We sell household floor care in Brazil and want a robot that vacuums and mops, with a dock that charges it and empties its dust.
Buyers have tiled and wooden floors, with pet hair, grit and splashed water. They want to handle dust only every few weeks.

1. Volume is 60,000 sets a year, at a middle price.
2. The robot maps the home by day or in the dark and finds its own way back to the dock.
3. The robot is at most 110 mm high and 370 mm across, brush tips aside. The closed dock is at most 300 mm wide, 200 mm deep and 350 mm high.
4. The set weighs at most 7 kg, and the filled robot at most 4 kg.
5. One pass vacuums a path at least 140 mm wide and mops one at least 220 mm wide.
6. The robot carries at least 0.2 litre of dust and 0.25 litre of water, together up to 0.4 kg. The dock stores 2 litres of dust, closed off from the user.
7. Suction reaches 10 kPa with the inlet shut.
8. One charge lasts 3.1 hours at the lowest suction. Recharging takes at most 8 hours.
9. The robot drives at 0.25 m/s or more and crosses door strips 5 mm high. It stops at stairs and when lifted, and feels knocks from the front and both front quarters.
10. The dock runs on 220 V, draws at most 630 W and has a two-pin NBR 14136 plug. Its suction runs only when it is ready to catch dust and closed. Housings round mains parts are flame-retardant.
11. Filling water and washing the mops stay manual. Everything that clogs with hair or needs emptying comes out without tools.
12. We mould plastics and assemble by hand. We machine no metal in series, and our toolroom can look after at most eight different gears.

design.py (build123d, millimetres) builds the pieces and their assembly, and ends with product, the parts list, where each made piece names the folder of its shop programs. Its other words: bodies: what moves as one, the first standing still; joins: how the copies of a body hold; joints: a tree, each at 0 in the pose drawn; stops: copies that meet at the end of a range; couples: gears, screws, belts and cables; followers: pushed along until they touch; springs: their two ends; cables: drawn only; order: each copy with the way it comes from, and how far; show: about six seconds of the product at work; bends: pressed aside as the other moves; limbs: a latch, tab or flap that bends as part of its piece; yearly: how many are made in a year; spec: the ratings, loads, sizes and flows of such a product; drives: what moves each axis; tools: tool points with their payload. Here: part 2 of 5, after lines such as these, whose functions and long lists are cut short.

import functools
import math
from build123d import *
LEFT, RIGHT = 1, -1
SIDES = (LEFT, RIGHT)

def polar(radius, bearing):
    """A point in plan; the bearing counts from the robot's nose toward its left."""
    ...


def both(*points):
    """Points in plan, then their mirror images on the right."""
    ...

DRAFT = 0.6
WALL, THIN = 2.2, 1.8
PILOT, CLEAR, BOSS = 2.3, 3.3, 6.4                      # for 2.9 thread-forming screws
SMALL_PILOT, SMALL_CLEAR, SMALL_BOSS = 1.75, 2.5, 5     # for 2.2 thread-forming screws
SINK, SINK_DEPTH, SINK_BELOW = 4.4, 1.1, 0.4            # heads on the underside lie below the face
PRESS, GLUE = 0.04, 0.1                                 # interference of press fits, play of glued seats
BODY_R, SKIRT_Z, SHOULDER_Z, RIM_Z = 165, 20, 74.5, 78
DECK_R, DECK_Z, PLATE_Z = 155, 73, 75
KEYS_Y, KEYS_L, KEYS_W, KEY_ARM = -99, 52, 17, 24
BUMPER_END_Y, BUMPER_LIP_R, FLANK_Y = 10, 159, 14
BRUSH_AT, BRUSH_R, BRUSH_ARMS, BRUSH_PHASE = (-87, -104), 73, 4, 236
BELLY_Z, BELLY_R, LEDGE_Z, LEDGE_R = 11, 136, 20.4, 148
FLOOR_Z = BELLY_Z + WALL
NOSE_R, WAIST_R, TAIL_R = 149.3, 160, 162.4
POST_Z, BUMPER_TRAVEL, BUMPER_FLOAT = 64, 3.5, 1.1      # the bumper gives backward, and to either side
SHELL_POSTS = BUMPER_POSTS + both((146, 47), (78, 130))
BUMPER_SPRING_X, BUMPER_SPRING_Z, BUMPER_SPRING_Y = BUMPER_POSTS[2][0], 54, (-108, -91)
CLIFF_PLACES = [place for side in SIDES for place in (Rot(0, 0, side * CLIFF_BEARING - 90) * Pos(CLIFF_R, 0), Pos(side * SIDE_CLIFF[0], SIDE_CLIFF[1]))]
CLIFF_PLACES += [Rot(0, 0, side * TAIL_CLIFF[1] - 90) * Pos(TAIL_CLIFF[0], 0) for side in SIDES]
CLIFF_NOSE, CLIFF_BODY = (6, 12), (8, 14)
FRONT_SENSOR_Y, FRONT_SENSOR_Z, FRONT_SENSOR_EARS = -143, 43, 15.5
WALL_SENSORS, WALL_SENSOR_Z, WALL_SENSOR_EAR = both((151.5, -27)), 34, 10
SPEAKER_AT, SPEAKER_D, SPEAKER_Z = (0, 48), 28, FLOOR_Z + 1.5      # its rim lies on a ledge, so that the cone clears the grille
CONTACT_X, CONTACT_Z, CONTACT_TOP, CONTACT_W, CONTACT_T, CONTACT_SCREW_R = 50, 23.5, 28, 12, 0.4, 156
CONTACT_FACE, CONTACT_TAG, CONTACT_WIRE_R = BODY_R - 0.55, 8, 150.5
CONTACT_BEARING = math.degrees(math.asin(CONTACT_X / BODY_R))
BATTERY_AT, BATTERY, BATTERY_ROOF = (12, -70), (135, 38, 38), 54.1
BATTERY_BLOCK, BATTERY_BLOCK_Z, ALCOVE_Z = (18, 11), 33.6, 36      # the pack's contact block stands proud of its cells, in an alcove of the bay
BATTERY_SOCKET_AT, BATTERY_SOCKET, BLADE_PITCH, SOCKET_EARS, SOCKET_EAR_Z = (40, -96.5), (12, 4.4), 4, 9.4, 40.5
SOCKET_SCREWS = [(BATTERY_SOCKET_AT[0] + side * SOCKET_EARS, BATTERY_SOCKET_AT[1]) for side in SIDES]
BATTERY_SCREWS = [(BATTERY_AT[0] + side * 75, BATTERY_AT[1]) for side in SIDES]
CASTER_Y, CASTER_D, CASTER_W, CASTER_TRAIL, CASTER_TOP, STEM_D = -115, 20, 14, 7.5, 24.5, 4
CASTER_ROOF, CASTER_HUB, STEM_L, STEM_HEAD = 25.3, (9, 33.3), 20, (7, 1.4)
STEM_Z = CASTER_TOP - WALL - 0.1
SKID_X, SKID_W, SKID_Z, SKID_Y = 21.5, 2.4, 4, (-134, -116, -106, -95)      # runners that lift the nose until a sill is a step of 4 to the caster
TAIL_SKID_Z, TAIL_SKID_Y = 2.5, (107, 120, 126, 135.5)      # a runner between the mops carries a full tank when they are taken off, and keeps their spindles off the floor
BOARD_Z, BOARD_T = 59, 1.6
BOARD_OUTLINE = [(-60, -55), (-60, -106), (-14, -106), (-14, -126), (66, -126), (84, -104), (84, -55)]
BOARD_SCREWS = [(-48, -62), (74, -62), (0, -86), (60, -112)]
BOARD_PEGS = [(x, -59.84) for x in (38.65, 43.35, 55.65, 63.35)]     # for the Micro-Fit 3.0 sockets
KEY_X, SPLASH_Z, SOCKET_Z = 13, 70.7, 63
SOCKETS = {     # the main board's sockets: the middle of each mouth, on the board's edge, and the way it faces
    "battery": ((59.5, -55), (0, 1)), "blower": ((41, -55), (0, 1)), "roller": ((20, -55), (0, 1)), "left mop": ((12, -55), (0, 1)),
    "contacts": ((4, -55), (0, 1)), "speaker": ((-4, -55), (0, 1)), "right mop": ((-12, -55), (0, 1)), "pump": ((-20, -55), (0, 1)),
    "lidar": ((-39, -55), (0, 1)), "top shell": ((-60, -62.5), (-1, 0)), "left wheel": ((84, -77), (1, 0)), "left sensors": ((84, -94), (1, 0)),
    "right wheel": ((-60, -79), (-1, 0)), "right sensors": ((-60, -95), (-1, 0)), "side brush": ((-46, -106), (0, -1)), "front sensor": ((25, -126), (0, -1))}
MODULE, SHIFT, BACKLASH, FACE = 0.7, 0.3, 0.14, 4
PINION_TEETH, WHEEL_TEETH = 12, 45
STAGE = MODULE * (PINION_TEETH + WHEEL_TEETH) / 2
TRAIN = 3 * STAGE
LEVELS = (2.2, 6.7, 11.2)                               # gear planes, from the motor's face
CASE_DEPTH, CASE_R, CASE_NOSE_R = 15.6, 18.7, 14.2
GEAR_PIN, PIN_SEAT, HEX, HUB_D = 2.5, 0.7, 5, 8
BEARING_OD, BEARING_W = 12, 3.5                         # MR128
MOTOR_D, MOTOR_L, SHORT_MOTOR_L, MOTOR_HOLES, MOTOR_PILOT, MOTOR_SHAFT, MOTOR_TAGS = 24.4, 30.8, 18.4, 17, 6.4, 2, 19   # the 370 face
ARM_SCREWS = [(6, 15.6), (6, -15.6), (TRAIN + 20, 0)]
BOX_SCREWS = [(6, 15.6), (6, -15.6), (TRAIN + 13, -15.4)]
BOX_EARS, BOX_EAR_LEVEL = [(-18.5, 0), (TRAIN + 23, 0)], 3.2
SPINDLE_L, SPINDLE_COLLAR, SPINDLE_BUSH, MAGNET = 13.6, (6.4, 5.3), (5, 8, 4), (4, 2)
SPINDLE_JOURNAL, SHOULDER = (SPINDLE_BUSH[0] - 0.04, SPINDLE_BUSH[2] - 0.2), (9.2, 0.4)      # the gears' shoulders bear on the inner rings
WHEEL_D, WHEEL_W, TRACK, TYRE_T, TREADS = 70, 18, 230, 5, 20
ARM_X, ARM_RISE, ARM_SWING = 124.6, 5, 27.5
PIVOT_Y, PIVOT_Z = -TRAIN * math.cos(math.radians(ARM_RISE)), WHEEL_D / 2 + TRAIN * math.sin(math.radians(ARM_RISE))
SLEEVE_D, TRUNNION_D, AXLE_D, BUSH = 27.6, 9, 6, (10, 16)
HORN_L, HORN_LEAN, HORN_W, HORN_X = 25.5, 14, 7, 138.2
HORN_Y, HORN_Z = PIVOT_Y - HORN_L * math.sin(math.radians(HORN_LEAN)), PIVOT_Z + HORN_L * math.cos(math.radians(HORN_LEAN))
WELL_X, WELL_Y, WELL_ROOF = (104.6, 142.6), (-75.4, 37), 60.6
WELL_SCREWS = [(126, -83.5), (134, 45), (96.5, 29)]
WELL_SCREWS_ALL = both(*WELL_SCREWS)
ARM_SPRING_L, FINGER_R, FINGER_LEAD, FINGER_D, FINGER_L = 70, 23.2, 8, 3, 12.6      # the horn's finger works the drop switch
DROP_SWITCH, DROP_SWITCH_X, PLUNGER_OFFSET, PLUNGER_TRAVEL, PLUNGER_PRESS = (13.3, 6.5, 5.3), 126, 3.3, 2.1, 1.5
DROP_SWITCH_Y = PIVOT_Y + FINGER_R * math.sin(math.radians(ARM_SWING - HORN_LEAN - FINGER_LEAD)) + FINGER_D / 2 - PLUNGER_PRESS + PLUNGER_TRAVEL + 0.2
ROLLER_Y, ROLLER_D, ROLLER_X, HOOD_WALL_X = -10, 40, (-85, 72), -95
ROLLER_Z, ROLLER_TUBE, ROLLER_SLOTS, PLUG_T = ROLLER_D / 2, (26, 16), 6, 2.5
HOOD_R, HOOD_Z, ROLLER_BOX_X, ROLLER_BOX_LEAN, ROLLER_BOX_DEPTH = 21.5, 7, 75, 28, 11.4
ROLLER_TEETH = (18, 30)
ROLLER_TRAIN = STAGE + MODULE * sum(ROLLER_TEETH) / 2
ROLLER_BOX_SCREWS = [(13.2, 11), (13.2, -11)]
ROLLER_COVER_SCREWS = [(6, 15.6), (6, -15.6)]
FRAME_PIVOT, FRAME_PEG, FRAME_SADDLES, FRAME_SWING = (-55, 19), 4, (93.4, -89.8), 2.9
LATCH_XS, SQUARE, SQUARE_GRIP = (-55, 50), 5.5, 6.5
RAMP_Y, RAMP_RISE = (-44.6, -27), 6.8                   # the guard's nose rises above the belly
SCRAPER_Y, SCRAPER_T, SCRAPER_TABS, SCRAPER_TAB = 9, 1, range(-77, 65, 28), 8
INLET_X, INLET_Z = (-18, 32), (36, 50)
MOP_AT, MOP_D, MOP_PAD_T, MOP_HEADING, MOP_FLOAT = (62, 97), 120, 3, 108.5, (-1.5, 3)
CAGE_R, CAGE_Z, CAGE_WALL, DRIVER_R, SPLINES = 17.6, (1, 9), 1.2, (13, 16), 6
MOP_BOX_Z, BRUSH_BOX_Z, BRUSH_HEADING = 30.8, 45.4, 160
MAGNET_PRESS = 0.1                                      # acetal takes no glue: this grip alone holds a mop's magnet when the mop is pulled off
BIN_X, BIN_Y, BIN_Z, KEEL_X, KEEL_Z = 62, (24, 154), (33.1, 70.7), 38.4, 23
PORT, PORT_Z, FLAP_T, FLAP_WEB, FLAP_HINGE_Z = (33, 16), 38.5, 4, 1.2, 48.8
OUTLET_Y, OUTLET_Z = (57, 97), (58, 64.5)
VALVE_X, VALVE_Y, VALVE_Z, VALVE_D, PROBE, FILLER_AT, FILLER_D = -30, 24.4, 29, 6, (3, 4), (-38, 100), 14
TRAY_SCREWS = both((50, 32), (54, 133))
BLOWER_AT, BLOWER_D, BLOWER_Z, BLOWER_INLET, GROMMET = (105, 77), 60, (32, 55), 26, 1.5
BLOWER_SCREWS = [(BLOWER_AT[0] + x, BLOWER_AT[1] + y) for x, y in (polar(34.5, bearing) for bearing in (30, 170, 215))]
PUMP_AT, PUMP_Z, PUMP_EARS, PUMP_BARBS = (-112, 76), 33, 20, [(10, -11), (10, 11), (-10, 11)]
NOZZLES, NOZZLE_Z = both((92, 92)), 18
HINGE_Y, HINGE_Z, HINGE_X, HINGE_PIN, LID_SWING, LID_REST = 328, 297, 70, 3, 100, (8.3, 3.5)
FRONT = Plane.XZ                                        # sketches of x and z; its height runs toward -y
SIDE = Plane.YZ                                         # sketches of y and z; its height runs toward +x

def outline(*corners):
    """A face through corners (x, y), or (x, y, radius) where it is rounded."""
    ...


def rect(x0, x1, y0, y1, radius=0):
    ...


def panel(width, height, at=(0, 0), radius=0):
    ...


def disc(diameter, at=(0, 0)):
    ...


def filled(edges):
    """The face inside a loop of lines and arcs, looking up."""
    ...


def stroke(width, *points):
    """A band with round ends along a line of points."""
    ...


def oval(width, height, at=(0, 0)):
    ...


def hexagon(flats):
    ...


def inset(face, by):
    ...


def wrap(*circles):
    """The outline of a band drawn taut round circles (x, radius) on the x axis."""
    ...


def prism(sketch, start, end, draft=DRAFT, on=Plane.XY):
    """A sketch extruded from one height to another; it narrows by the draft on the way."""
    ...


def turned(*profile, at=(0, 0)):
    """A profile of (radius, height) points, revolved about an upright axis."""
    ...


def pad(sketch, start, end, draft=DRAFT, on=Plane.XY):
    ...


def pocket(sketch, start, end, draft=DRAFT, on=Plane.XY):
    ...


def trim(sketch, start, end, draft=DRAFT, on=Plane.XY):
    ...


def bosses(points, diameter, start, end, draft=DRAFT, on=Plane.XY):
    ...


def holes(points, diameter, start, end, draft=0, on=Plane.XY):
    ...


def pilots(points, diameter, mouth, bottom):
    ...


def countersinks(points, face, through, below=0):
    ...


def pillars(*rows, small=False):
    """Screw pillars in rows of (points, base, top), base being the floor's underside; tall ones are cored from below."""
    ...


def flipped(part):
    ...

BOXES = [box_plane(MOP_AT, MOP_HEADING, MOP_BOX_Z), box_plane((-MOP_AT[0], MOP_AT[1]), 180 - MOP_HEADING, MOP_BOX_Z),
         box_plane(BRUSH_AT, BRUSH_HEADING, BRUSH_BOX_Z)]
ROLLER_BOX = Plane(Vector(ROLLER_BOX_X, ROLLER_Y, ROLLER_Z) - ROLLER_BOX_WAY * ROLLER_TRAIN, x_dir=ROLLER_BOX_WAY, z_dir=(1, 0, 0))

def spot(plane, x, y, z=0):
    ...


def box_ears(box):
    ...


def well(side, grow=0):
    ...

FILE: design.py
def well_root(x, y):
    """The point of a wheel well's wall that lies nearest to a screw."""
    return math.copysign(min(max(abs(x), WELL_X[0] - 1), WELL_X[1]), x), min(max(y, WELL_Y[0] - 1), WELL_Y[1] + 1)


def well_corner(side):
    """The wheel housing's front outer corner, which is left open for the bumper's stroke."""
    return rect(side * 132.5, side * 150, -82, -66.5)


def saddles(side):
    """The half-round seats of a wheel arm's sleeve and trunnion."""
    return [prism(disc(d + 0.3, (PIVOT_Y, PIVOT_Z)), side * (x - 4), side * (x + 4), 0, SIDE) for d, x in zip((SLEEVE_D, TRUNNION_D), WELL_X)]


def battery_block(grow=0):
    """The plan of the pack's contact block, and of the alcove round it."""
    (x, _), front = BATTERY_SOCKET_AT, BATTERY_AT[1] - BATTERY[1] / 2
    return rect(x - BATTERY_BLOCK[0] / 2 - grow, x + BATTERY_BLOCK[0] / 2 + grow, front - BATTERY_BLOCK[1] - grow, front + 10, 0.8 + grow)


def battery_hatch(grow=0):
    bay = panel(BATTERY[0] + 6.4 + 2 * grow, BATTERY[1] + 6.4 + 2 * grow, BATTERY_AT, 3 + grow)
    return [bay, stroke(9 + 2 * grow, *BATTERY_SCREWS), battery_block(3.2 + grow)]


def contact_place(side):
    return Rot(0, 0, side * -CONTACT_BEARING)


CONTACT_SCREWS = [polar(CONTACT_SCREW_R, side * (180 - CONTACT_BEARING)) for side in SIDES]
FRAME_SCREWS = [(x, FRAME_PIVOT[0] + 4.5) for x in FRAME_SADDLES]
FRAME_SCREW_Z = FRAME_PIVOT[1] + FRAME_PEG / 2 + 0.15
FRONT_SENSOR_SCREWS = both((FRONT_SENSOR_EARS, FRONT_SENSOR_Y))
WALL_SENSOR_SCREWS = [(x, y + WALL_SENSOR_EAR) for x, y in WALL_SENSORS]
PUMP_SCREWS = [(PUMP_AT[0], PUMP_AT[1] + side * PUMP_EARS) for side in SIDES]


def rib(start, end, height):
    return prism(stroke(1.4, start, end), FLOOR_Z - 1, FLOOR_Z + height)


def skid(x, along, sole):
    front, low, rear, back = along
    runner = outline((front, BELLY_Z), (low, sole, 8), (rear, sole, 8), (back, BELLY_Z))
    return prism(runner, x - 2, x + 2, 0, SIDE) & prism(panel(SKID_W, 60, (x, low)), BELLY_Z, 0)


def make_chassis():
    ledge_top, caster, (pivot_y, pivot_z) = LEDGE_Z + WALL, (0, CASTER_Y), FRAME_PIVOT
    mop_ears, brush_ears = box_ears(BOXES[0]) + box_ears(BOXES[1]), box_ears(BOXES[2])
    ear_drop, magnet_seat = BOX_EAR_LEVEL + WALL, STEM_Z + STEM_L + MAGNET[1]
    with BuildPart() as chassis:
        # The dish, whose edge steps back where the bumper needs its stroke
        add(turned((0, BELLY_Z), (TAIL_R, BELLY_Z), (TAIL_R, ledge_top), (LEDGE_R - 0.9, ledge_top),
                   (BELLY_R - 0.9, FLOOR_Z), (0, FLOOR_Z)))
        pocket((rect(-170, 170, -170, -41) - disc(2 * NOSE_R)).face(), 0, 30, 0)
        for side in SIDES:
            pocket((rect(side * 140, side * 170, -42, FLANK_Y + 9) - disc(2 * WAIST_R)).face(), 0, 30, 0)
        holes([spot(BOXES[1], *BOX_SCREWS[2])[:2]], 7.4, FLOOR_Z + 5, BELLY_Z, DRAFT)      # room for a gearbox's screw
        # Wheel wells, battery bay, caster well, and the back wall that carries the contacts
        for side in SIDES:
            pad(well(side, WALL + 0.3), BELLY_Z, PIVOT_Z)
            add(prism(disc(2 * BODY_R - 0.6) - disc(2 * TAIL_R - 1), LEDGE_Z, CONTACT_TOP) & prism(rect(side * (KEEL_X + 1), side * (BIN_X + 0.6), 140, 170), LEDGE_Z, CONTACT_TOP))
        pad(panel(BATTERY[0] + 6.8, BATTERY[1] + 6.8, BATTERY_AT, 4), BELLY_Z, BATTERY_ROOF)
        pad(battery_block(3.4), BELLY_Z, ALCOVE_Z)
        for sketch in battery_hatch(WALL):
            pad(sketch, BELLY_Z, FLOOR_Z + WALL)
        add([prism(disc(42, caster), BELLY_Z, CASTER_ROOF + WALL), prism(disc(CASTER_HUB[0] + 4.8, caster), CASTER_ROOF, CASTER_HUB[1] + WALL),
             prism(disc(8.4, caster), CASTER_HUB[1], magnet_seat + THIN), prism(disc(7.2, brush_ears[0]), BELLY_Z, CASTER_ROOF + WALL),
             prism(disc(SPEAKER_D + 3, SPEAKER_AT), FLOOR_Z, SPEAKER_Z + 3),
             *[skid(side * SKID_X, SKID_Y, SKID_Z) for side in SIDES], skid(0, TAIL_SKID_Y, TAIL_SKID_Z)])
        # Collars for the cliff sensors
        add([place * prism(panel(CLIFF_BODY[0] + 2.6, CLIFF_BODY[1] + 2.6, radius=1), LEDGE_Z, ledge_top + 3, 0) for place in CLIFF_PLACES])
        add([place * prism(panel(CLIFF_BODY[0] + GLUE, CLIFF_BODY[1] + GLUE), ledge_top, ledge_top + 3, 0) for place in CLIFF_PLACES], mode=Mode.SUBTRACT)
        # Saddles and the end stop of the roller frame's pegs
        add([*[prism(rect(x - 1.2, x + 3.8, pivot_y - 4.2, pivot_y + 4), BELLY_Z, FRAME_SCREW_Z) for x in FRAME_SADDLES],
             prism(rect(HOOD_WALL_X - 5.2, HOOD_WALL_X - 3.35, pivot_y - 4, pivot_y + 4), BELLY_Z, FRAME_SCREW_Z)])
        # Ribs under the bin and from the caster's well to the battery bay
        add([*[rib((x, 68), (x, 126), 2.8) for x in (-28, 0, 28)], *[rib((x, CASTER_Y + 16), (x, -91.5), 8) for x in (-12, 12)]])
        add([rib((-38, y), (38, y), 2.6) for y in (80, 110)])
        add([prism(stroke(2, at, well_root(*at)), BELLY_Z, PIVOT_Z - 2) for at in WELL_SCREWS_ALL])
        # Posts for the top shell, and pillars for everything that is screwed down
        add([*[prism(disc(11.6, at), BELLY_Z, POST_Z) for at in SHELL_POSTS], *[prism(disc(3, at), FLOOR_Z - 1, NOZZLE_Z) for at in NOZZLES],
             *[prism(disc(SMALL_BOSS + 0.2, at), FLOOR_Z, FLOOR_Z + 7) for at in BATTERY_SCREWS], prism(disc(8.8, BOARD_SCREWS[3]), BELLY_Z, BOARD_Z - 9)])
        pillars((WELL_SCREWS_ALL, BELLY_Z, PIVOT_Z), (mop_ears, BELLY_Z, MOP_BOX_Z - ear_drop), (brush_ears[:1], CASTER_ROOF, BRUSH_BOX_Z - ear_drop),
                (brush_ears[1:], BELLY_Z, BRUSH_BOX_Z - ear_drop), (BLOWER_SCREWS, BELLY_Z, BLOWER_Z[0] + 2 - GROMMET), (PUMP_SCREWS, BELLY_Z, PUMP_Z))
        pillars((TRAY_SCREWS, BELLY_Z, BIN_Z[0] - 0.3 - THIN), (FRONT_SENSOR_SCREWS, BELLY_Z, FRONT_SENSOR_Z), (WALL_SENSOR_SCREWS, LEDGE_Z, WALL_SENSOR_Z),
                (FRAME_SCREWS, BELLY_Z, FRAME_SCREW_Z), (CONTACT_SCREWS, LEDGE_Z, CONTACT_TOP), (BOARD_SCREWS[:3], BATTERY_ROOF - WALL, BOARD_Z),
                (BOARD_SCREWS[3:], BOARD_Z - 10, BOARD_Z), (SOCKET_SCREWS, ALCOVE_Z - WALL, SOCKET_EAR_Z), small=True)
        for x, y in both((BUMPER_SPRING_X, BUMPER_SPRING_Y[1])):      # flats on which the bumper's springs bear
            pocket(rect(x - 5, x + 5, y - 3, y + 0.14), POST_Z, BUMPER_SPRING_Z - 4)
        # The belly's edge rises to climb thresholds
        add(turned((BELLY_R, BELLY_Z), (LEDGE_R, LEDGE_Z), (180, LEDGE_Z), (180, 0), (BELLY_R, 0)), mode=Mode.SUBTRACT)
        # Openings for the wheels, the battery, the caster and the roller
        add([*[prism(well(side), PIVOT_Z, 0) for side in SIDES], prism(panel(BATTERY[0] + 2.2, BATTERY[1] + 2.2, BATTERY_AT, 1.8), BELLY_Z, BATTERY_ROOF - WALL),
             prism(disc(37.6, caster), BELLY_Z, CASTER_ROOF), prism(rect(HOOD_WALL_X - 5, 89, RAMP_Y[0] - 0.8, ROLLER_Y + 29.5, 3), BELLY_Z, FLOOR_Z, 0)], mode=Mode.SUBTRACT)
        add([prism(battery_block(1.1), BELLY_Z, ALCOVE_Z - WALL), prism(stroke(4, brush_ears[0], caster), BELLY_Z, CASTER_ROOF),
             prism(battery_hatch()[2], BELLY_Z, FLOOR_Z, 0)], mode=Mode.SUBTRACT)
        add([*[prism(well_corner(side), PIVOT_Z, 0) for side in SIDES], *saddles(LEFT), *saddles(RIGHT), prism(battery_hatch()[0], BELLY_Z, FLOOR_Z, 0),
             prism(disc(CASTER_HUB[0] + 0.8, caster), CASTER_ROOF, CASTER_HUB[1]), prism(disc(SPEAKER_D + 0.2, SPEAKER_AT), SPEAKER_Z, SPEAKER_Z + 3, 0),
             prism(disc(SPEAKER_D - 2.4, SPEAKER_AT), FLOOR_Z, SPEAKER_Z, 0),
             *[prism(oval(FRAME_PEG + 0.25, 12, (pivot_y, pivot_z + 5.9 - FRAME_PEG / 2)), x - 3, x + 2.2, 0, SIDE) for x in FRAME_SADDLES],
             *[contact_place(side) * prism(rect(-CONTACT_W / 2 - 0.3, CONTACT_W / 2 + 0.3, BODY_R - 0.66, 170), CONTACT_TOP, LEDGE_Z) for side in SIDES],
             *[prism(disc(7.6, at), BELLY_Z, POST_Z - WALL) for at in SHELL_POSTS], prism(disc(5.6, BOARD_SCREWS[3]), BELLY_Z, BOARD_Z - 11)], mode=Mode.SUBTRACT)
        # Holes for spindles, sensors, nozzles, screws, sound and the battery's socket
        add([prism(battery_hatch()[1], BELLY_Z, FLOOR_Z, 0), prism(disc(STEM_D + GLUE, caster), CASTER_HUB[1], magnet_seat, 0),
             prism(panel(BATTERY_SOCKET[0] + GLUE, BATTERY_SOCKET[1] + GLUE, BATTERY_SOCKET_AT, 0.5), ALCOVE_Z, ALCOVE_Z - WALL, 0), prism(disc(11, BRUSH_AT), FLOOR_Z + 8, BELLY_Z),
             *[prism(disc(2 * CAGE_R + 1.4, at), BELLY_Z, FLOOR_Z, 0) for at in both(MOP_AT)], *[prism(disc(1.4, at), BELLY_Z, NOZZLE_Z) for at in NOZZLES],
             *[prism(disc(CLEAR, at), POST_Z - WALL, POST_Z, 0) for at in SHELL_POSTS],
             *[place * prism(panel(CLIFF_NOSE[0] + 0.4, CLIFF_NOSE[1] + 0.4), LEDGE_Z - 1, ledge_top + 1, 0) for place in CLIFF_PLACES],
             *[prism(oval(3, 22 - abs(x), (SPEAKER_AT[0] + x, SPEAKER_AT[1])), BELLY_Z, FLOOR_Z, 0) for x in (-9, -4.5, 0, 4.5, 9)]], mode=Mode.SUBTRACT)
        pilots(BATTERY_SCREWS, SMALL_PILOT, FLOOR_Z, FLOOR_Z + 5.6)
    return chassis.part


def make_battery_cover():
    with BuildPart() as cover:
        for sketch in battery_hatch(-0.2):
            pad(sketch, BELLY_Z, FLOOR_Z, 0)
        countersinks(BATTERY_SCREWS, BELLY_Z, FLOOR_Z, SINK_BELOW)
    return cover.part


def make_battery_pad():
    """Squeezed between the pack and the bay's roof, so that the pack can't shake."""
    with BuildPart() as cushion:
        pad(panel(90, 16, radius=2), 0, 1, 0)
    return cushion.part


def make_charging_contact():
    """Drawn at the robot's tail: a plated angle over the back wall, with a tag for its wire."""
    with BuildPart() as contact:
        with BuildSketch(SIDE):
            with BuildLine():
                FilletPolyline((CONTACT_SCREW_R - CONTACT_TAG, CONTACT_TOP), (CONTACT_FACE, CONTACT_TOP), (CONTACT_FACE, SKIRT_Z), radius=CONTACT_T)
                offset(amount=CONTACT_T, side=Side.LEFT)
            make_face()
        extrude(amount=CONTACT_W / 2, both=True)
        holes([(0, CONTACT_SCREW_R)], SMALL_CLEAR, SKIRT_Z, 30)
        holes([(0, CONTACT_WIRE_R)], 1.5, SKIRT_Z, 30)
    return contact.part


def make_main_board():
    with BuildPart() as board:
        with BuildSketch():
            add(outline(*BOARD_OUTLINE))
            add([*[disc(2.7, at) for at in BOARD_SCREWS], *[disc(3, at) for at in BOARD_PEGS]], mode=Mode.SUBTRACT)
        extrude(amount=BOARD_T)
    return board.part


def make_splash_cover():
    seat, roof = BOARD_Z + BOARD_T, SPLASH_Z - 1.2
    with BuildPart() as cover:
        sketch = outline(*[(*corner, 3) for corner in BOARD_OUTLINE])
        pad(sketch, SPLASH_Z - 3.5, SPLASH_Z, 1)
        pocket(inset(sketch, 1.2), SPLASH_Z - 3.5, roof, 0)
        (left, edge), (right, _) = SOCKETS["battery"][0], SOCKETS["blower"][0]
        pocket(rect(right - 9, left + 10.5, edge - 3, edge + 1), SPLASH_Z - 3.5, roof, 0)      # room for the tall sockets
        pocket(panel(9.5, 6, SOCKETS["contacts"][0]), SPLASH_Z - 3.5, roof, 0)
        bosses(BOARD_SCREWS, 7.6, roof, seat, 1)
        holes(BOARD_SCREWS, 5.2, SPLASH_Z, seat + 1.4, 1)
        holes(BOARD_SCREWS, SMALL_CLEAR, seat, seat + 1.4)
        holes(both((KEY_X, KEYS_Y)), 5, roof, SPLASH_Z)
    return cover.part


# ======== Gears and their cases

@functools.cache
def gear(teeth, shift):
    """Involute teeth of 20 degrees, the first one on +x."""
    pitch, slope = MODULE * teeth / 2, math.radians(20)
    base, root, tip = pitch * math.cos(slope), pitch - MODULE * (1.25 - shift), pitch + MODULE * (1 + shift)
    involute = lambda r: math.sqrt(max(r * r / base / base - 1, 0)) - math.acos(min(base / r, 1))
    half = lambda r: (MODULE * (math.pi / 2 + 2 * shift * math.tan(slope)) - BACKLASH / 2) / (2 * pitch) + involute(pitch) - involute(r)
    start, edges = max(base, root), []
    for k in range(teeth):
        at = lambda r, side, k=k: (r * math.cos(2 * math.pi * k / teeth + side * half(r)), r * math.sin(2 * math.pi * k / teeth + side * half(r)))
        for side in SIDES:
            edges.append(Edge.make_three_point_arc(at(start, side), at((start + tip) / 2, side), at(tip, side)))
            if root < start:
                edges.append(Edge.make_line(at(root, side), at(start, side)))
        edges += [Edge.make_line(at(tip, -1), at(tip, 1)), Edge.make_line(at(root, 1), at(root, -1, k + 1))]
    return Face(Wire(edges))


def gear_wheel(start, teeth=WHEEL_TEETH, hub=6):
    """A wheel whose web is cored out from both sides."""
    pad(gear(teeth, -SHIFT), start, start + FACE, 0)
    web = disc(MODULE * teeth - 6) - disc(2 * hub)
    pocket(web, start, start + 1, 0)
    pocket(web, start + FACE, start + FACE - 1, 0)


def make_motor_pinion():
    with BuildPart() as pinion:
        pad(gear(PINION_TEETH, SHIFT), 0, FACE + 0.4, 0)
        holes([(0, 0)], MOTOR_SHAFT - 2 * PRESS, 0, FACE + 0.4)
    return pinion.part


def make_cluster_gear():
    with BuildPart() as cluster:
        gear_wheel(0)
        pad(gear(PINION_TEETH, SHIFT), FACE, 2 * FACE + 0.6, 0)
        holes([(0, 0)], GEAR_PIN + 0.1, 0, 2 * FACE + 0.6)
    return cluster.part


def output_gear(hub, hub_length, shoulder=False):
    with BuildPart() as output:
        gear_wheel(0)
        if shoulder:
            pad(disc(SHOULDER[0]), FACE, FACE + SHOULDER[1], 0)
        pad(disc(hub), FACE, FACE + hub_length, 0)
        pocket(hexagon(HEX - PRESS), 0, FACE + hub_length, 0)
    return output.part


def make_output_gear():
    """For mops and side brush: it is pressed on the spindle up to the collar, and its hub sits in the ball bearing."""
    return output_gear(HUB_D + PRESS, SHOULDER[1] + BEARING_W, shoulder=True)


def make_axle_gear():
    return output_gear(HUB_D, THIN + 0.3)

def make_roller_cluster():
    with BuildPart() as cluster:
        gear_wheel(FACE + 0.5, hub=7.6)
        pad(gear(ROLLER_TEETH[0], SHIFT), 0, FACE + 0.5, 0)
        holes([(0, 0)], GEAR_PIN + 0.1, 0, 2 * FACE + 0.5)
        pocket(disc(9.2) - disc(5.4), 2 * FACE + 0.5, 1.6)
    return cluster.part


def make_roller_gear():
    """Its journal sits in the ball bearing, and its square drives the roller."""
    tip = ROLLER_X[1] - SQUARE_GRIP - ROLLER_BOX_X - LEVELS[0]
    with BuildPart() as output:
        pad(Rot(0, 0, 180 / ROLLER_TEETH[1]) * gear(ROLLER_TEETH[1], -SHIFT), 0, FACE, 0)
        pocket(disc(15) - disc(9), FACE, 2, 0)
        pad(disc(SHOULDER[0]), 0, -SHOULDER[1], 0)
        pad(disc(HUB_D + PRESS), 0, -BEARING_W - 1.4, 0)
        pad(panel(SQUARE, SQUARE), -BEARING_W - 1.4, tip)
        holes([(0, 0)], 3.4, FACE, tip + 2, 2)
    return output.part


CASE_CIRCLES = ((0, CASE_NOSE_R), (STAGE, CASE_R), (TRAIN, CASE_R))
ROLLER_CIRCLES = ((0, CASE_NOSE_R), (STAGE, CASE_R), (ROLLER_TRAIN, 13.4))
IDLERS = [(STAGE, 0), (2 * STAGE, 0)]
MOTOR_SCREWS = [(0, side * MOTOR_HOLES / 2) for side in SIDES]


def gear_tub(circles, depth, screws, idlers):
    """The tub of a gear train, with the motor's seat, the gear pins' seats and the cover's bosses."""
    pad(wrap(*circles), depth, 0)
    pocket(wrap(*[(x, r - THIN) for x, r in circles]), depth, THIN)
    bosses(screws, SMALL_BOSS + 0.2, depth, 0)
    pilots(screws, SMALL_PILOT, depth, depth - 5.6)
    holes(screws, 2.6, 0, depth - 7, DRAFT)
    for at, level in zip(idlers, LEVELS):
        bosses([at], 5.6, THIN, level - 0.1)
    holes(idlers, GEAR_PIN - PRESS / 2, PIN_SEAT, depth)
    holes([(0, 0)], MOTOR_PILOT + 0.1, 0, THIN)
    holes(MOTOR_SCREWS, 3.2, 0, THIN)


def gear_lid(circles, depth, screws, idlers):
    pad(wrap(*circles), depth, depth + THIN, 0)
    bosses(screws, SMALL_BOSS + 1.2, depth, depth + THIN, 0)
    countersinks(screws, depth + THIN, depth)
    for at, level in zip(idlers, LEVELS):
        bosses([at], 5.6, depth, level + 2 * FACE + 0.7)
    holes(idlers, GEAR_PIN + 0.04, depth + 1.3, 0)


def bearing_seat(at, mouth, shoulder):
    r, lead_in = (BEARING_OD - PRESS) / 2, mouth + math.copysign(0.7, shoulder - mouth)
    add(turned((0, mouth), (r + 0.4, mouth), (r, lead_in), (r, shoulder), (0, shoulder), at=at), mode=Mode.SUBTRACT)


def make_gear_case():
    with BuildPart() as case:
        gear_tub(CASE_CIRCLES, CASE_DEPTH, BOX_SCREWS, IDLERS)
        for (x, y), root in zip(BOX_EARS, (-CASE_NOSE_R + 1, TRAIN + CASE_R - 1)):
            pad(stroke(8, (x, y), (root, y)) & rect(*sorted((root, x + 2 * (x - root))), -5, 5), BOX_EAR_LEVEL, BOX_EAR_LEVEL + WALL, 0)
            pad(rect(root, root + math.copysign(1.4, x), -4, 4), BOX_EAR_LEVEL + WALL, CASE_DEPTH)
        holes(BOX_EARS, CLEAR, 0, CASE_DEPTH)
        bosses([(TRAIN, 0)], SPINDLE_BUSH[1] + 3.6, THIN, THIN + SPINDLE_BUSH[2])      # the seat of the spindle's bush
        holes([(TRAIN, 0)], SPINDLE_BUSH[1] - PRESS / 2, THIN + SPINDLE_BUSH[2], THIN, 0.51)
    return case.part


def make_gear_cover():
    with BuildPart() as cover:
        gear_lid(CASE_CIRCLES, CASE_DEPTH, BOX_SCREWS, IDLERS)
        bosses([(TRAIN, 0)], BEARING_OD + 4, CASE_DEPTH + THIN, CASE_DEPTH + BEARING_W + 1, 0)
        bearing_seat((TRAIN, 0), CASE_DEPTH, CASE_DEPTH + BEARING_W)
        holes([(TRAIN, 0)], BEARING_OD - 1.4, CASE_DEPTH, CASE_DEPTH + 6)
    return cover.part


def make_spindle():
    """A hexagon under a collar, which bears on the bush that its journal runs in; the origin lies under the collar."""
    with BuildPart() as spindle:
        pad(disc(SPINDLE_COLLAR[0]), 0, -SPINDLE_COLLAR[1], 0)
        pad(disc(SPINDLE_JOURNAL[0]), -SPINDLE_COLLAR[1], -SPINDLE_COLLAR[1] - SPINDLE_JOURNAL[1], 0)
        pad(hexagon(HEX), 0, SPINDLE_L, 0)
    return spindle.part


# ======== Wheel modules

def wheel_arm(side):
    """The gear tub that swings on the sleeve round its motor, with the horn for its spring and the finger for the drop switch."""
    on_horn = lambda radius, lead: polar(radius, 90 + side * (90 + HORN_LEAN + ARM_RISE + lead))
    eye, finger = on_horn(HORN_L, 0), on_horn(FINGER_R, FINGER_LEAD)
    inner_wall = WELL_X[0] + 0.3 - ARM_X
    with BuildPart() as arm:
        gear_tub(CASE_CIRCLES, CASE_DEPTH, ARM_SCREWS, IDLERS)
        horn = stroke(HORN_W, (0, 0), eye) - disc(2 * CASE_NOSE_R - 2)
        pad(horn, CASE_DEPTH, CASE_DEPTH - 4)
        bosses([finger], FINGER_D + 0.2, CASE_DEPTH, CASE_DEPTH - FINGER_L)
        holes([eye], 2.4, 0, CASE_DEPTH)
        pad(disc(SLEEVE_D + 0.3) - disc(MOTOR_D + 0.3), 0, inner_wall - 3, 0.51)
        for angle in (-45, 0, 45):      # ribs that bear on the well's inner wall
            pad(Rot(0, 0, angle) * rect(SLEEVE_D / 2 - 0.8, SLEEVE_D / 2 + 2, -0.9, 0.9), 0, inner_wall)
        bosses([(TRAIN, 0)], BUSH[0] + 4.2, 0, LEVELS[1] - 0.5 - BUSH[1])
        bosses([(TRAIN, 0)], BUSH[0] + 4, THIN, LEVELS[1] - 0.5)
        holes([(TRAIN, 0)], BUSH[0] - 2 * PRESS, -12, CASE_DEPTH)
    return arm.part


def make_left_arm():
    return wheel_arm(LEFT)


def make_right_arm():
    return wheel_arm(RIGHT)


def make_arm_cover():
    outside = CASE_DEPTH + THIN
    with BuildPart() as cover:
        gear_lid(CASE_CIRCLES, CASE_DEPTH, ARM_SCREWS, IDLERS)
        bosses([(0, 0)], TRUNNION_D + 3, outside, outside + 0.3, 0)
        bosses([(0, 0)], TRUNNION_D, outside, outside + 3, 0)
        holes([(0, 0)], TRUNNION_D - 3.6, CASE_DEPTH, outside + 1.2, 0)
        holes([(TRAIN, 0)], HUB_D + 0.2, CASE_DEPTH, outside)
    return cover.part


AXLE_HEAD, AXLE_SHANK, AXLE_START = (9, 1.5), AXLE_D - 0.04, TRACK / 2 - WHEEL_W / 2 + 1.5 - ARM_X
AXLE_GROOVE, AXLE_GROOVE_Z, AXLE_RING_WIRE = (5.2, 0.9), LEVELS[1] - 0.5, 0.8      # for a snap ring DIN 7993 A6, which bears on the bush's end


def make_axle():
    """Headed, knurled under the head for the hub, grooved for its snap ring, and with a hexagon for its gear; placed like the arm."""
    with BuildPart() as axle:
        pad(disc(AXLE_HEAD[0]), AXLE_START - AXLE_HEAD[1], AXLE_START, 0)
        pad(disc(AXLE_SHANK), AXLE_START, LEVELS[2], 0)
        pad(hexagon(HEX), LEVELS[2], CASE_DEPTH + THIN - 0.1, 0)
        pocket(disc(AXLE_HEAD[0]) - disc(AXLE_GROOVE[0]), AXLE_GROOVE_Z, AXLE_GROOVE_Z + AXLE_GROOVE[1], 0)
    return axle.part


def make_wheel_hub():
    """Dished toward the arm, with a labyrinth ring round the arm's snout; z = 0 is its inboard face."""
    rim = WHEEL_D / 2 - TYRE_T
    with BuildPart() as hub:
        add(turned((AXLE_D / 2 - 0.05, AXLE_HEAD[1]), (AXLE_HEAD[0] / 2 + 0.2, AXLE_HEAD[1]), (AXLE_HEAD[0] / 2 + 0.2, 0), (rim - 0.1, 0), (rim, WHEEL_W / 2 - 1),
                   (rim + 1, WHEEL_W / 2 - 1), (rim + 1, WHEEL_W / 2 + 1), (rim, WHEEL_W / 2 + 1), (rim - 0.1, WHEEL_W), (rim - 1.8, WHEEL_W), (rim - 2, 2),
                   (9.4, 2), (9.2, WHEEL_W - 3), (7.8, WHEEL_W - 3), (7.6, 3), (5.6, 3), (5.5, 8.5), (AXLE_D / 2 - 0.05, 8.5)))
        with PolarLocations(0, 6):
            pad(rect(8.6, rim - 1.2, -0.7, 0.7), 1, WHEEL_W - 4)
    return hub.part


def make_tyre():
    rim = WHEEL_D / 2 - TYRE_T
    with BuildPart() as tyre:
        add(turned((rim - 0.1, 0), (WHEEL_D / 2 - 1, 0), (WHEEL_D / 2 - 0.1, 1), (WHEEL_D / 2, WHEEL_W / 2), (WHEEL_D / 2 - 0.1, WHEEL_W - 1), (WHEEL_D / 2 - 1, WHEEL_W),
                   (rim - 0.1, WHEEL_W), (rim, WHEEL_W / 2 + 1), (rim + 1, WHEEL_W / 2 + 1), (rim + 1, WHEEL_W / 2 - 1), (rim, WHEEL_W / 2 - 1)))
        notch = rect(WHEEL_D / 2 - 2.4, WHEEL_D / 2 + 1, -2.2, 2.2)
        with PolarLocations(0, TREADS):
            pocket(notch, 0, WHEEL_W / 2 - 1, 2)
        with PolarLocations(0, TREADS, start_angle=180 / TREADS):
            pocket(notch, WHEEL_W, WHEEL_W / 2 + 1, 2)
    return tyre.part


ARM_SPRING_Y = HORN_Y + HORN_W / 2


@functools.cache
def make_left_wheel_housing():
    """It closes the arm's seats, roofs the tyre, stops the arm both ways, anchors its spring and cradles the drop switch."""
    tyre_x, hook = TRACK / 2 + WHEEL_W / 2 + 1, ARM_SPRING_Y + ARM_SPRING_L
    swung = math.radians(ARM_SWING - HORN_LEAN)
    slot_end = PIVOT_Y + (WELL_ROOF - PIVOT_Z) * math.tan(swung) + HORN_W / 2 / math.cos(swung)
    switch = rect(DROP_SWITCH_X - (DROP_SWITCH[0] + GLUE) / 2, DROP_SWITCH_X + (DROP_SWITCH[0] + GLUE) / 2, DROP_SWITCH_Y - 2, DROP_SWITCH_Y + DROP_SWITCH[1])
    with BuildPart() as housing:
        pad(well(LEFT, WALL), PIVOT_Z, WELL_ROOF)
        pad(rect(WELL_X[0] - WALL + 0.5, tyre_x + THIN, -30, 30, 3), WELL_ROOF - 1, DECK_Z - 0.2)
        pad(panel(DROP_SWITCH[0] + 2.8, DROP_SWITCH[1] + 1.4, (DROP_SWITCH_X, DROP_SWITCH_Y + DROP_SWITCH[1] / 2 + 0.7)) - switch, WELL_ROOF, WELL_ROOF + 1.8, 0)
        pad(rect(HORN_X - 2, HORN_X + 2, hook, hook + 7, 0.5), WELL_ROOF - 1, HORN_Z + 4)
        for at in WELL_SCREWS:
            pad(stroke(8, at, well_root(*at)), PIVOT_Z, PIVOT_Z + WALL, 0)
        pocket(well(LEFT), PIVOT_Z, WELL_ROOF - THIN)
        pocket(rect(WELL_X[0] + 0.4, tyre_x, -28.2, 28.2, 1.2), WELL_ROOF - THIN, DECK_Z - 0.2 - THIN)
        pad(rect(tyre_x + 6, WELL_X[1] + 1, 0.8, 2.6), WELL_ROOF - 1, WHEEL_D / 2 + CASE_R + 0.01)       # the upper stop
        pocket(well_corner(LEFT), PIVOT_Z, DECK_Z)
        pocket(rect(HORN_X - 2.6, HORN_X + 2.6, WELL_Y[0], slot_end), WELL_ROOF - 3, WELL_ROOF, 0)
        pocket(panel(1.6, 2.4, (HORN_X, hook + 2.6)), HORN_Z + 4, HORN_Z - 3)
        pocket(rect(ARM_X + CASE_DEPTH - FINGER_L - 0.8, HORN_X, HORN_Y - 5, HORN_Y + 1.5), WELL_ROOF - 3, WELL_ROOF, 0)      # the finger passes here
        add(saddles(LEFT), mode=Mode.SUBTRACT)
        holes(WELL_SCREWS, CLEAR, PIVOT_Z, PIVOT_Z + WALL)
    return housing.part


def make_right_wheel_housing():
    return flipped(make_left_wheel_housing())


# ======== Caster; its origin is on the swivel's axis at the floor

def caster_pin_steel():
    return prism(disc(HINGE_PIN - PRESS, (CASTER_TRAIL, CASTER_D / 2)), -12, 40, 0, SIDE)


def make_caster_fork():
    """It swivels on the stem, and only the narrow land on its hub bears on the chassis."""
    hub, land = CASTER_HUB
    with BuildPart() as fork:
        pad(disc(31), CASTER_TOP - WALL, CASTER_TOP, 0)
        pad(disc(hub), CASTER_TOP, land - 0.5)
        pad(disc(STEM_D + 2.2), land - 0.5, land, 0)
        for side in SIDES:
            x0, x1 = sorted((side * (CASTER_W / 2 + 0.25), side * (CASTER_W / 2 + 3)))
            cheek = outline((-7, CASTER_TOP - 1), (CASTER_TRAIL - 2.5, 5.5, 3), (CASTER_TRAIL + 3.5, 5.5, 3), (CASTER_TRAIL + 3.8, CASTER_TOP - 1))
            add(prism(cheek, x0 - 1, x1 + 1, 0, SIDE) & prism(rect(x0, x1, -20, 20), CASTER_TOP, 0))
        holes([(0, 0)], STEM_D + 0.2, CASTER_TOP - WALL, land)
        add(caster_pin_steel(), mode=Mode.SUBTRACT)
    return fork.part


def make_caster_wheel():
    r, half = CASTER_D / 2, CASTER_W / 2
    with BuildPart() as wheel:
        with BuildSketch(Plane.XZ):
            with BuildLine():
                ThreePointArc((r - 2, -half), (r, 0), (r - 2, half))
                Polyline((r - 2, half), (r - 3.2, half), (r - 3.4, 1), (3.6, 1), (3.4, half), (1.6, half), (1.6, -half), (3.4, -half), (3.6, -1), (r - 3.4, -1), (r - 3.2, -half), (r - 2, -half))
            make_face()
        revolve(axis=Axis.Z)
    return wheel.part


def make_caster_stem():
    """A magnet holds it in the chassis, so that the caster pulls out for cleaning."""
    with BuildPart() as stem:
        pad(disc(STEM_HEAD[0]), -STEM_HEAD[1], 0, 0)
        pad(disc(STEM_D), 0, STEM_L, 0)
        chamfer(stem.edges().sort_by(Axis.Z)[-1], 0.3)
    return stem.part


KNURLED_L, KNURLED_HEAD = 19.6, (5, 0.8)


def make_knurled_pin():
    """The caster's axle and the dock's hinge pins: a knurl under the head bites into the plastic."""
    with BuildPart() as pin:
        pad(disc(KNURLED_HEAD[0]), -KNURLED_HEAD[1], 0, 0)
        pad(disc(HINGE_PIN), 0, KNURLED_L, 0)
        chamfer(pin.edges().sort_by(Axis.Z)[-1], 0.3)
    return pin.part


# ======== Roller and its floating frame

THROAT_Y, CAP_X = ROLLER_Y + HOOD_R + 2, (ROLLER_X[0] - 0.3, ROLLER_X[0] - 0.3 - THIN)
INLET_AT, INLET = (sum(INLET_X) / 2, sum(INLET_Z) / 2), (INLET_X[1] - INLET_X[0], INLET_Z[1] - INLET_Z[0])
FRAME_BOSSES = [spot(ROLLER_BOX, *at)[1:] for at in ROLLER_BOX_SCREWS]
LATCH_Z, IDLE_BOSS, STOP_X, STOP_Z = 21.5, 10, -70, FLOOR_Z + 3.9
LATCH_REACH = HOOD_R + 3.4


def arch(radius, bottom):
    """The hood's section: half round over the roller, with drafted skirts."""
    lean = (ROLLER_Z - bottom) * 0.02
    return filled([Edge.make_three_point_arc((ROLLER_Y - radius, ROLLER_Z), (ROLLER_Y, ROLLER_Z + radius), (ROLLER_Y + radius, ROLLER_Z)),
                   *Wire.make_polygon([(ROLLER_Y + radius, ROLLER_Z), (ROLLER_Y + radius + lean, bottom), (ROLLER_Y - radius - lean, bottom), (ROLLER_Y - radius, ROLLER_Z)], close=False).edges()])


def inlet_steel():
    return prism(panel(*INLET, INLET_AT, 3), -THROAT_Y - 2.4, -ROLLER_Y - 15, on=FRONT)


def frame_end_steel():
    return [prism(disc(SMALL_PILOT + 0.1, at), ROLLER_BOX_X, ROLLER_BOX_X - 5.6, 0.51, SIDE) for at in FRAME_BOSSES]


def under_ramp(level):
    """All that lies below a face of the guard's nose, which starts to rise from this level."""
    nose, foot = RAMP_Y
    return prism(outline((foot, 0), (foot, level), (nose, level + RAMP_RISE), (nose, 0)), HOOD_WALL_X - 6, ROLLER_BOX_X + 2, 0, SIDE)


def frame_slots():
    """The slots in the frame's end walls, for the idle cap and the gearbox's snout, and the reliefs under its front, its stop and its arm."""
    return [under_ramp(HOOD_Z), prism(rect(STOP_X - 4.1, STOP_X + 4.1, THROAT_Y - 0.15, THROAT_Y + 9), HOOD_Z - 2, STOP_Z),
            prism(rect(HOOD_WALL_X - 4, HOOD_WALL_X + 0.1, FRAME_PIVOT[0] - 4, ROLLER_Y - HOOD_R - 1.85), HOOD_Z - 2, FRAME_PIVOT[1] - 3.4),
            prism(arch(IDLE_BOSS / 2 + 0.6, HOOD_Z - 1), -100, HOOD_WALL_X + 2, 0, SIDE),
            prism(arch(BEARING_OD / 2 + 1.7, HOOD_Z - 1), ROLLER_BOX_X - 4, ROLLER_BOX_X + 1, 0, SIDE)]


def make_roller_frame():
    outer, top = HOOD_R + 2, INLET_Z[1] + 2.5
    with BuildPart() as frame:
        pad(arch(outer, HOOD_Z), HOOD_WALL_X - 4, ROLLER_BOX_X, 0, SIDE)
        pad(rect(INLET_X[0] - 2.6, INLET_X[1] + 2.6, ROLLER_Y - 2, THROAT_Y, 2), ROLLER_Z, top)        # the throat
        pad(panel(INLET[0] + 3, INLET[1] + 3, INLET_AT, 4.5), -THROAT_Y + 1.5, -THROAT_Y - 2.4, 0, FRONT)
        for y, z in FRAME_BOSSES:
            pad(rect(ROLLER_BOX_X - 7, ROLLER_BOX_X + 1, y - 2.5, y + 2.5), ROLLER_Z - 2, z + 2.4)
        for x in LATCH_XS:      # ledges for the guard's latches
            pad(panel(10, 2 * outer + 2.6, (x, ROLLER_Y)), HOOD_Z, LATCH_Z)
        pad(panel(8, 9, (STOP_X, THROAT_Y + 4)), STOP_Z, STOP_Z + 2, 0)       # the lower stop
        # The right-hand pivot arm and its peg
        arm = outline((FRAME_PIVOT[0] - 3.4, FRAME_PIVOT[1] - 3.4, 2), (ROLLER_Y - HOOD_R, FRAME_PIVOT[1] - 3.4), (ROLLER_Y - HOOD_R, FRAME_PIVOT[1] + 7), (FRAME_PIVOT[0] - 3.3, FRAME_PIVOT[1] + 3.4, 2))
        add(prism(arm, HOOD_WALL_X - 4, HOOD_WALL_X + 1, 0, SIDE) & prism(rect(HOOD_WALL_X - 4, HOOD_WALL_X, -70, 0), HOOD_Z + 8, 30))
        pad(disc(FRAME_PEG, FRAME_PIVOT), HOOD_WALL_X - 1, FRAME_SADDLES[1] + 2, 0, SIDE)
        trim(rect(HOOD_WALL_X - 3.2, ROLLER_BOX_X + 5, -70, 40), HOOD_Z, top)
        trim(rect(-70, 40, 0, 70), -110, ROLLER_BOX_X, 0, SIDE)
        add(prism(arch(HOOD_R, HOOD_Z), -100, 80, 0, SIDE) & prism(rect(HOOD_WALL_X, ROLLER_BOX_X - 2.2, -40, 20), HOOD_Z, top), mode=Mode.SUBTRACT)
        pocket(rect(INLET_X[0] - 0.5, INLET_X[1] + 0.5, ROLLER_Y, ROLLER_Y + HOOD_R - 0.1, 1), ROLLER_Z, top - 2)
        add([*frame_slots(), inlet_steel(), *frame_end_steel()], mode=Mode.SUBTRACT)
    return frame.part


def make_roller_guard():
    """The sole round the roller, on four latches whose ramps let go at a firm pull. Its nose rides up sills, and its tail is the frame's upper stop."""
    under, (nose, foot) = HOOD_Z - WALL, RAMP_Y
    with BuildPart() as guard:
        pad(outline((nose, under + RAMP_RISE), (foot, under), (ROLLER_Y + 28, under), (ROLLER_Y + 28, HOOD_Z), (foot, HOOD_Z), (nose, HOOD_Z + RAMP_RISE)),
            HOOD_WALL_X - 3.5, ROLLER_BOX_X, 0, SIDE)
        trim(rect(HOOD_WALL_X - 3.5, ROLLER_BOX_X, nose, ROLLER_Y + 28, 3), under, LATCH_Z, 0)
        pad(panel(12, 8, (STOP_X, ROLLER_Y + 29.5), 2), under, HOOD_Z, 0)
        pocket(rect(ROLLER_X[0] + 1, ROLLER_X[1] - 1, ROLLER_Y - 16.5, ROLLER_Y + 16.5, 2), under, HOOD_Z, 0)
        add([prism(panel(SCRAPER_TAB, SCRAPER_T, (x, SCRAPER_Y)), under, HOOD_Z, 0) for x in SCRAPER_TABS], mode=Mode.SUBTRACT)
        for side in SIDES:      # lugs that hold the idle cap, and so the roller on its square
            lug = outline((CAP_X[1] - 0.1, HOOD_Z), (CAP_X[1] - 0.15, HOOD_Z + 4), (CAP_X[1] - 1.6, HOOD_Z + 7), (CAP_X[1] - 3, HOOD_Z + 7), (CAP_X[1] - 6, HOOD_Z))
            add(prism(lug, -30, 30, 0, FRONT) & prism(panel(200, 2, (0, ROLLER_Y + side * 12)), HOOD_Z, LATCH_Z))
        for x in LATCH_XS:
            for side in SIDES:
                y = lambda offset: ROLLER_Y + side * (LATCH_REACH + offset)
                pocket(rect(x - 4.4, x + 4.4, y(0.17), y(-2.4)), under, LATCH_Z, 0)
                hook = outline((y(0.2), under), (y(1.9), under), (y(1.4), LATCH_Z + 3.8), (y(0.3), LATCH_Z + 3.8), (y(-1.15), LATCH_Z + 1.1), (y(-1.15), LATCH_Z + 0.75), (y(0.03), LATCH_Z - 0.1))
                add((prism(hook, x - 5, x + 5, 0, SIDE) & prism(panel(8, 80, (x, ROLLER_Y)), under, 30)) - under_ramp(under))
    return guard.part


def make_scraper():
    """The rubber lip behind the roller: it shuts the gap to the floor and turns grit up into the hood. Its tabs are pulled through the guard."""
    under, half = HOOD_Z - WALL, SCRAPER_TAB / 2
    with BuildPart() as scraper:
        with BuildSketch():
            add(rect(ROLLER_X[0] - 2, ROLLER_X[1] + 2, 0, under))
            with Locations([(x, 0) for x in SCRAPER_TABS]):
                add(outline((-half, under), (half, under), (half, HOOD_Z), (half + 0.6, HOOD_Z), (half - 1, HOOD_Z + 2.6), (1 - half, HOOD_Z + 2.6), (-half - 0.6, HOOD_Z), (-half, HOOD_Z)))
        extrude(amount=SCRAPER_T)
    return scraper.part


def make_roller_case():
    output = (ROLLER_TRAIN, 0)
    with BuildPart() as case:
        gear_tub(ROLLER_CIRCLES, ROLLER_BOX_DEPTH, ROLLER_COVER_SCREWS, IDLERS[:1])
        bosses([output], BEARING_OD + 3, 0, THIN - BEARING_W - 0.9, 0)
        bearing_seat(output, THIN, THIN - BEARING_W)
        holes([output], BEARING_OD - 1.4, THIN, -4)
        countersinks(ROLLER_BOX_SCREWS, THIN, 0)
    return case.part


def make_roller_cover():
    """The roller gearbox's cover; its arm carries the frame's left-hand peg."""
    peg = tuple(ROLLER_BOX.to_local_coords(Vector(ROLLER_BOX_X, *FRAME_PIVOT)))[:2]
    outside = ROLLER_BOX_DEPTH + THIN
    with BuildPart() as cover:
        pad(stroke(6.6, (ROLLER_TRAIN - 5, 0), peg), ROLLER_BOX_DEPTH, outside, 0)
        gear_lid(ROLLER_CIRCLES, ROLLER_BOX_DEPTH, ROLLER_COVER_SCREWS, IDLERS[:1])
        bosses([peg], FRAME_PEG, outside, FRAME_SADDLES[0] + 2 - ROLLER_BOX_X, 0)
    return cover.part


BLADE_ROOT = [(9.6, 2), (ROLLER_TUBE[0] / 2 + 0.5, 1)]      # half of a dovetail slot: radius, half width
BLADE_TIP = 1
TUBE_L = ROLLER_X[1] - ROLLER_X[0] - 2 * PLUG_T


def roller_section():
    slot = outline(*BLADE_ROOT, *[(r, -half) for r, half in BLADE_ROOT[::-1]])
    with BuildSketch() as section:
        Circle(ROLLER_TUBE[0] / 2)
        Circle(ROLLER_TUBE[1] / 2, mode=Mode.SUBTRACT)
        with PolarLocations(0, ROLLER_SLOTS):
            add(slot, mode=Mode.SUBTRACT)
    return section.face()


def make_roller_tube():
    with BuildPart() as tube:
        extrude(roller_section(), amount=TUBE_L, dir=(0, 0, 1))
    return tube.part


def blade_section(tip):
    half = [(BLADE_ROOT[0][0] + 0.05, BLADE_ROOT[0][1] - 0.06), (BLADE_ROOT[1][0], BLADE_ROOT[1][1] - 0.06), (ROLLER_D / 2 - 0.05, tip / 2)]
    return [*half, *[(r, -width) for r, width in half[::-1]]]


def make_roller_blade():
    with BuildPart() as blade:
        pad(outline(*blade_section(BLADE_TIP)), 0, TUBE_L, 0)
    return blade.part


def make_bristle_strip():
    with BuildPart() as strip:
        pad(outline(*blade_section(2.6)), 0, TUBE_L, 0)
    return strip.part


def roller_plug():
    """A flange that shuts the blades in, on a spigot that is cemented into the tube; z = 0 is the flange's outer face."""
    pad(disc(ROLLER_TUBE[0] - 1), 0, PLUG_T, 0)
    pad(disc(ROLLER_TUBE[1] - GLUE / 2), PLUG_T, PLUG_T + 8, 1)


def make_drive_plug():
    with BuildPart() as plug:
        roller_plug()
        pocket(disc(12.8) - disc(9.6), PLUG_T + 8, PLUG_T + 3, 1)
        pocket(panel(SQUARE + 0.2, SQUARE + 0.2), 0, SQUARE_GRIP + 1.5)
        pocket(panel(SQUARE + 1, SQUARE + 1), 0, 0.5, 45)       # lead-in
    return plug.part


def make_idle_plug():
    with BuildPart() as plug:
        roller_plug()
        pocket(disc(12.4), PLUG_T + 8, PLUG_T, 1)
        pad(disc(7), PLUG_T, PLUG_T + 4.5, 1)
        holes([(0, 0)], 3.04 + GLUE, 0, PLUG_T + 3, 0.51)
    return plug.part


def make_idle_cap():
    """It fills the hood and carries the roller's bush. With the guard off, it slides aside with the roller, and both drop out."""
    face, back = CAP_X
    with BuildPart() as cap:
        pad(arch(HOOD_R - 0.15, HOOD_Z + 0.05), face, back, 0, SIDE)
        pad(disc(IDLE_BOSS, (ROLLER_Y, ROLLER_Z)), back, face - 5.8, on=SIDE)
        holes([(ROLLER_Y, ROLLER_Z)], 6 - 2 * PRESS, face, face - 4.4, on=SIDE)
        add(under_ramp(HOOD_Z + 0.05), mode=Mode.SUBTRACT)
    return cap.part


def sleeve_core(size, at, folds, wall=0):
    """The bore of a rubber duct along y, through folds (y, how far it stands out from size); with a wall, its outside."""
    section = lambda y, grow: FRONT.offset(-y).location * panel(size[0] + 2 * grow, size[1] + 2 * grow, at, 3 + grow)
    return Solid.make_loft([section(y, grow + wall).outer_wire() for y, grow in folds], ruled=True)


def sleeve(size, at, folds, wall):
    add(sleeve_core(size, at, folds, wall))
    add(sleeve_core(size, at, folds), mode=Mode.SUBTRACT)


TRAY_Y, INLET_NECK = BIN_Y[0] - 3, 3.7      # the tray's front face, and how far the bellows' bore stands out from the inlet there
INLET_FOLDS = [(THROAT_Y, 1.2), (THROAT_Y + 2.5, 1.2), (THROAT_Y + 4.1, INLET_NECK - 0.2), (THROAT_Y + 5.5, 1.6), (THROAT_Y + 6.1, 1.6),
               (TRAY_Y + 0.1, INLET_NECK), (TRAY_Y + 2.1, INLET_NECK), (BIN_Y[0] + 0.65, INLET_NECK + 1.5)]


def make_inlet_bellows():
    """Its cuff grips the throat's collar and its neck the tray's window, so its fold takes the frame's float and its lip stays on the bin."""
    with BuildPart() as bellows:
        sleeve(INLET, INLET_AT, INLET_FOLDS, 1.2)
    return bellows.part


# ======== Mops

MOP_SOCKET_Z, DRIVER_TOP = MOP_BOX_Z - LEVELS[2] - SPINDLE_L, MOP_BOX_Z - CASE_DEPTH - BEARING_W - 1.3
MOP_SPRING_Z = (CAGE_Z[0] + CAGE_WALL, DRIVER_TOP - CAGE_WALL)


def make_mop_driver():
    """A magnet holds it on the spindle. Its notched rim turns the disc from so far out that the disc floats under torque."""
    (skirt, rim), (seat, web), rim_top = DRIVER_R, MOP_SPRING_Z, CAGE_Z[1] + MOP_FLOAT[0]
    foot, nose = seat + MOP_FLOAT[1], MOP_SOCKET_Z - MAGNET[1] - 0.8
    with BuildPart() as driver:
        add(turned((0, nose), (4.4, nose), (4.5, web), (skirt - 1.3, web), (skirt - 1.2, foot), (rim, foot), (rim, rim_top), (skirt, rim_top), (skirt - 0.05, DRIVER_TOP), (0, DRIVER_TOP)))
        with PolarLocations(0, SPLINES):
            pocket(rect(skirt + 0.1, rim + 1, -1.15, 1.15), foot, rim_top, 0)
        pocket(hexagon(HEX + 0.12), DRIVER_TOP, MOP_SOCKET_Z)
        holes([(0, 0)], MAGNET[0] - MAGNET_PRESS, MOP_SOCKET_Z, MOP_SOCKET_Z - MAGNET[1])
    return driver.part


def make_mop_disc():
    """Its cage shuts in the driver and the spring, and its upturned rim rides over edges."""
    plate, (low, high), r, bore = MOP_PAD_T + 1.6, CAGE_Z, MOP_D / 2, CAGE_R - CAGE_WALL
    with BuildPart() as carrier:
        add(turned((4.8, low), (CAGE_R - 0.05, low), (CAGE_R, MOP_PAD_T), (r - 5, MOP_PAD_T), (r + 0.5, plate + 1.6), (r + 0.5, plate + 2.8), (r - 1.2, plate + 2.8), (r - 5.5, plate),
                   (CAGE_R, plate), (CAGE_R - 0.05, high), (bore, high), (bore - 0.1, MOP_SPRING_Z[0]), (4.8, MOP_SPRING_Z[0])))
        with PolarLocations(0, SPLINES):
            pad(rect(DRIVER_R[0] + 0.4, bore + 0.5, -1, 1), MOP_SPRING_Z[0], high)
            add(prism(outline((CAGE_R - 0.5, plate - 0.5), (r - 2.5, plate - 0.5), (r - 2.5, plate + 1.8), (CAGE_R - 0.5, plate + 3.2)), -2, 2, 0, FRONT)
                & prism(rect(0, r, -0.8, 0.8), plate - 0.5, high))
        with PolarLocations(0, 6, start_angle=30):      # the water falls through these onto the pad
            pocket(panel(12, 20, (31, 0), 4), MOP_PAD_T, plate, 0)
        add(turned((0, 0), (r - 5, 0), (r - 5, MOP_PAD_T), (r + 0.5, plate + 1.6), (r + 5, plate + 1.6), (r + 5, -1), (0, -1)), mode=Mode.SUBTRACT)
    return carrier.part


def make_mop_cap():
    with BuildPart() as cap:
        pad(disc(2 * CAGE_R - 0.1) - disc(2 * DRIVER_R[0] + 0.5), CAGE_Z[1], CAGE_Z[1] + CAGE_WALL, 0)
    return cap.part


def make_mop_pad():
    with BuildPart() as cloth:
        with BuildSketch():
            Circle(MOP_D / 2)
            Circle(CAGE_R + 0.2, mode=Mode.SUBTRACT)
        extrude(amount=MOP_PAD_T)
    return cloth.part


# ======== Bin, tank and air path

def bin_plan(inward=0):
    corners = [(BIN_X, BIN_Y[0], 4), (BIN_X, BIN_Y[1] - 13, 6), (26, BIN_Y[1], 20)]
    sketch = outline(*corners, *[(-x, y, r) for x, y, r in corners[::-1]])
    return inset(sketch, inward) if inward else sketch


def bin_body(inward):
    """The bin's wings and its keel, which runs between the mop gearboxes."""
    whole = prism(bin_plan(inward), BIN_Z[1], KEEL_Z + inward)
    steps = [prism(rect(side * (KEEL_X - inward), side * 80, 0, 170), KEEL_Z - 1, BIN_Z[0] + inward) for side in SIDES]
    return whole.cut(*steps)


def bin_steel():
    """Inlet, valve hole, emptying port and filter outlet, each with the way its slide leaves."""
    return [(prism(panel(*INLET, INLET_AT, 3), -BIN_Y[0] + 1, -BIN_Y[0] - 2.8, 0, FRONT), "-Y"),
            (prism(disc(VALVE_D + GLUE, (VALVE_X, VALVE_Z)), -BIN_Y[0] + 1, -BIN_Y[0] - 2.8, 0, FRONT), "-Y"),
            (prism(panel(*PORT, (0, PORT_Z), 3), -BIN_Y[1] - 1, -BIN_Y[1] + 2.8, 0, FRONT), "+Y"),
            (prism(rect(*OUTLET_Y, *OUTLET_Z, 2), BIN_X + 1, BIN_X - 2.4, 0, SIDE), "+X")]
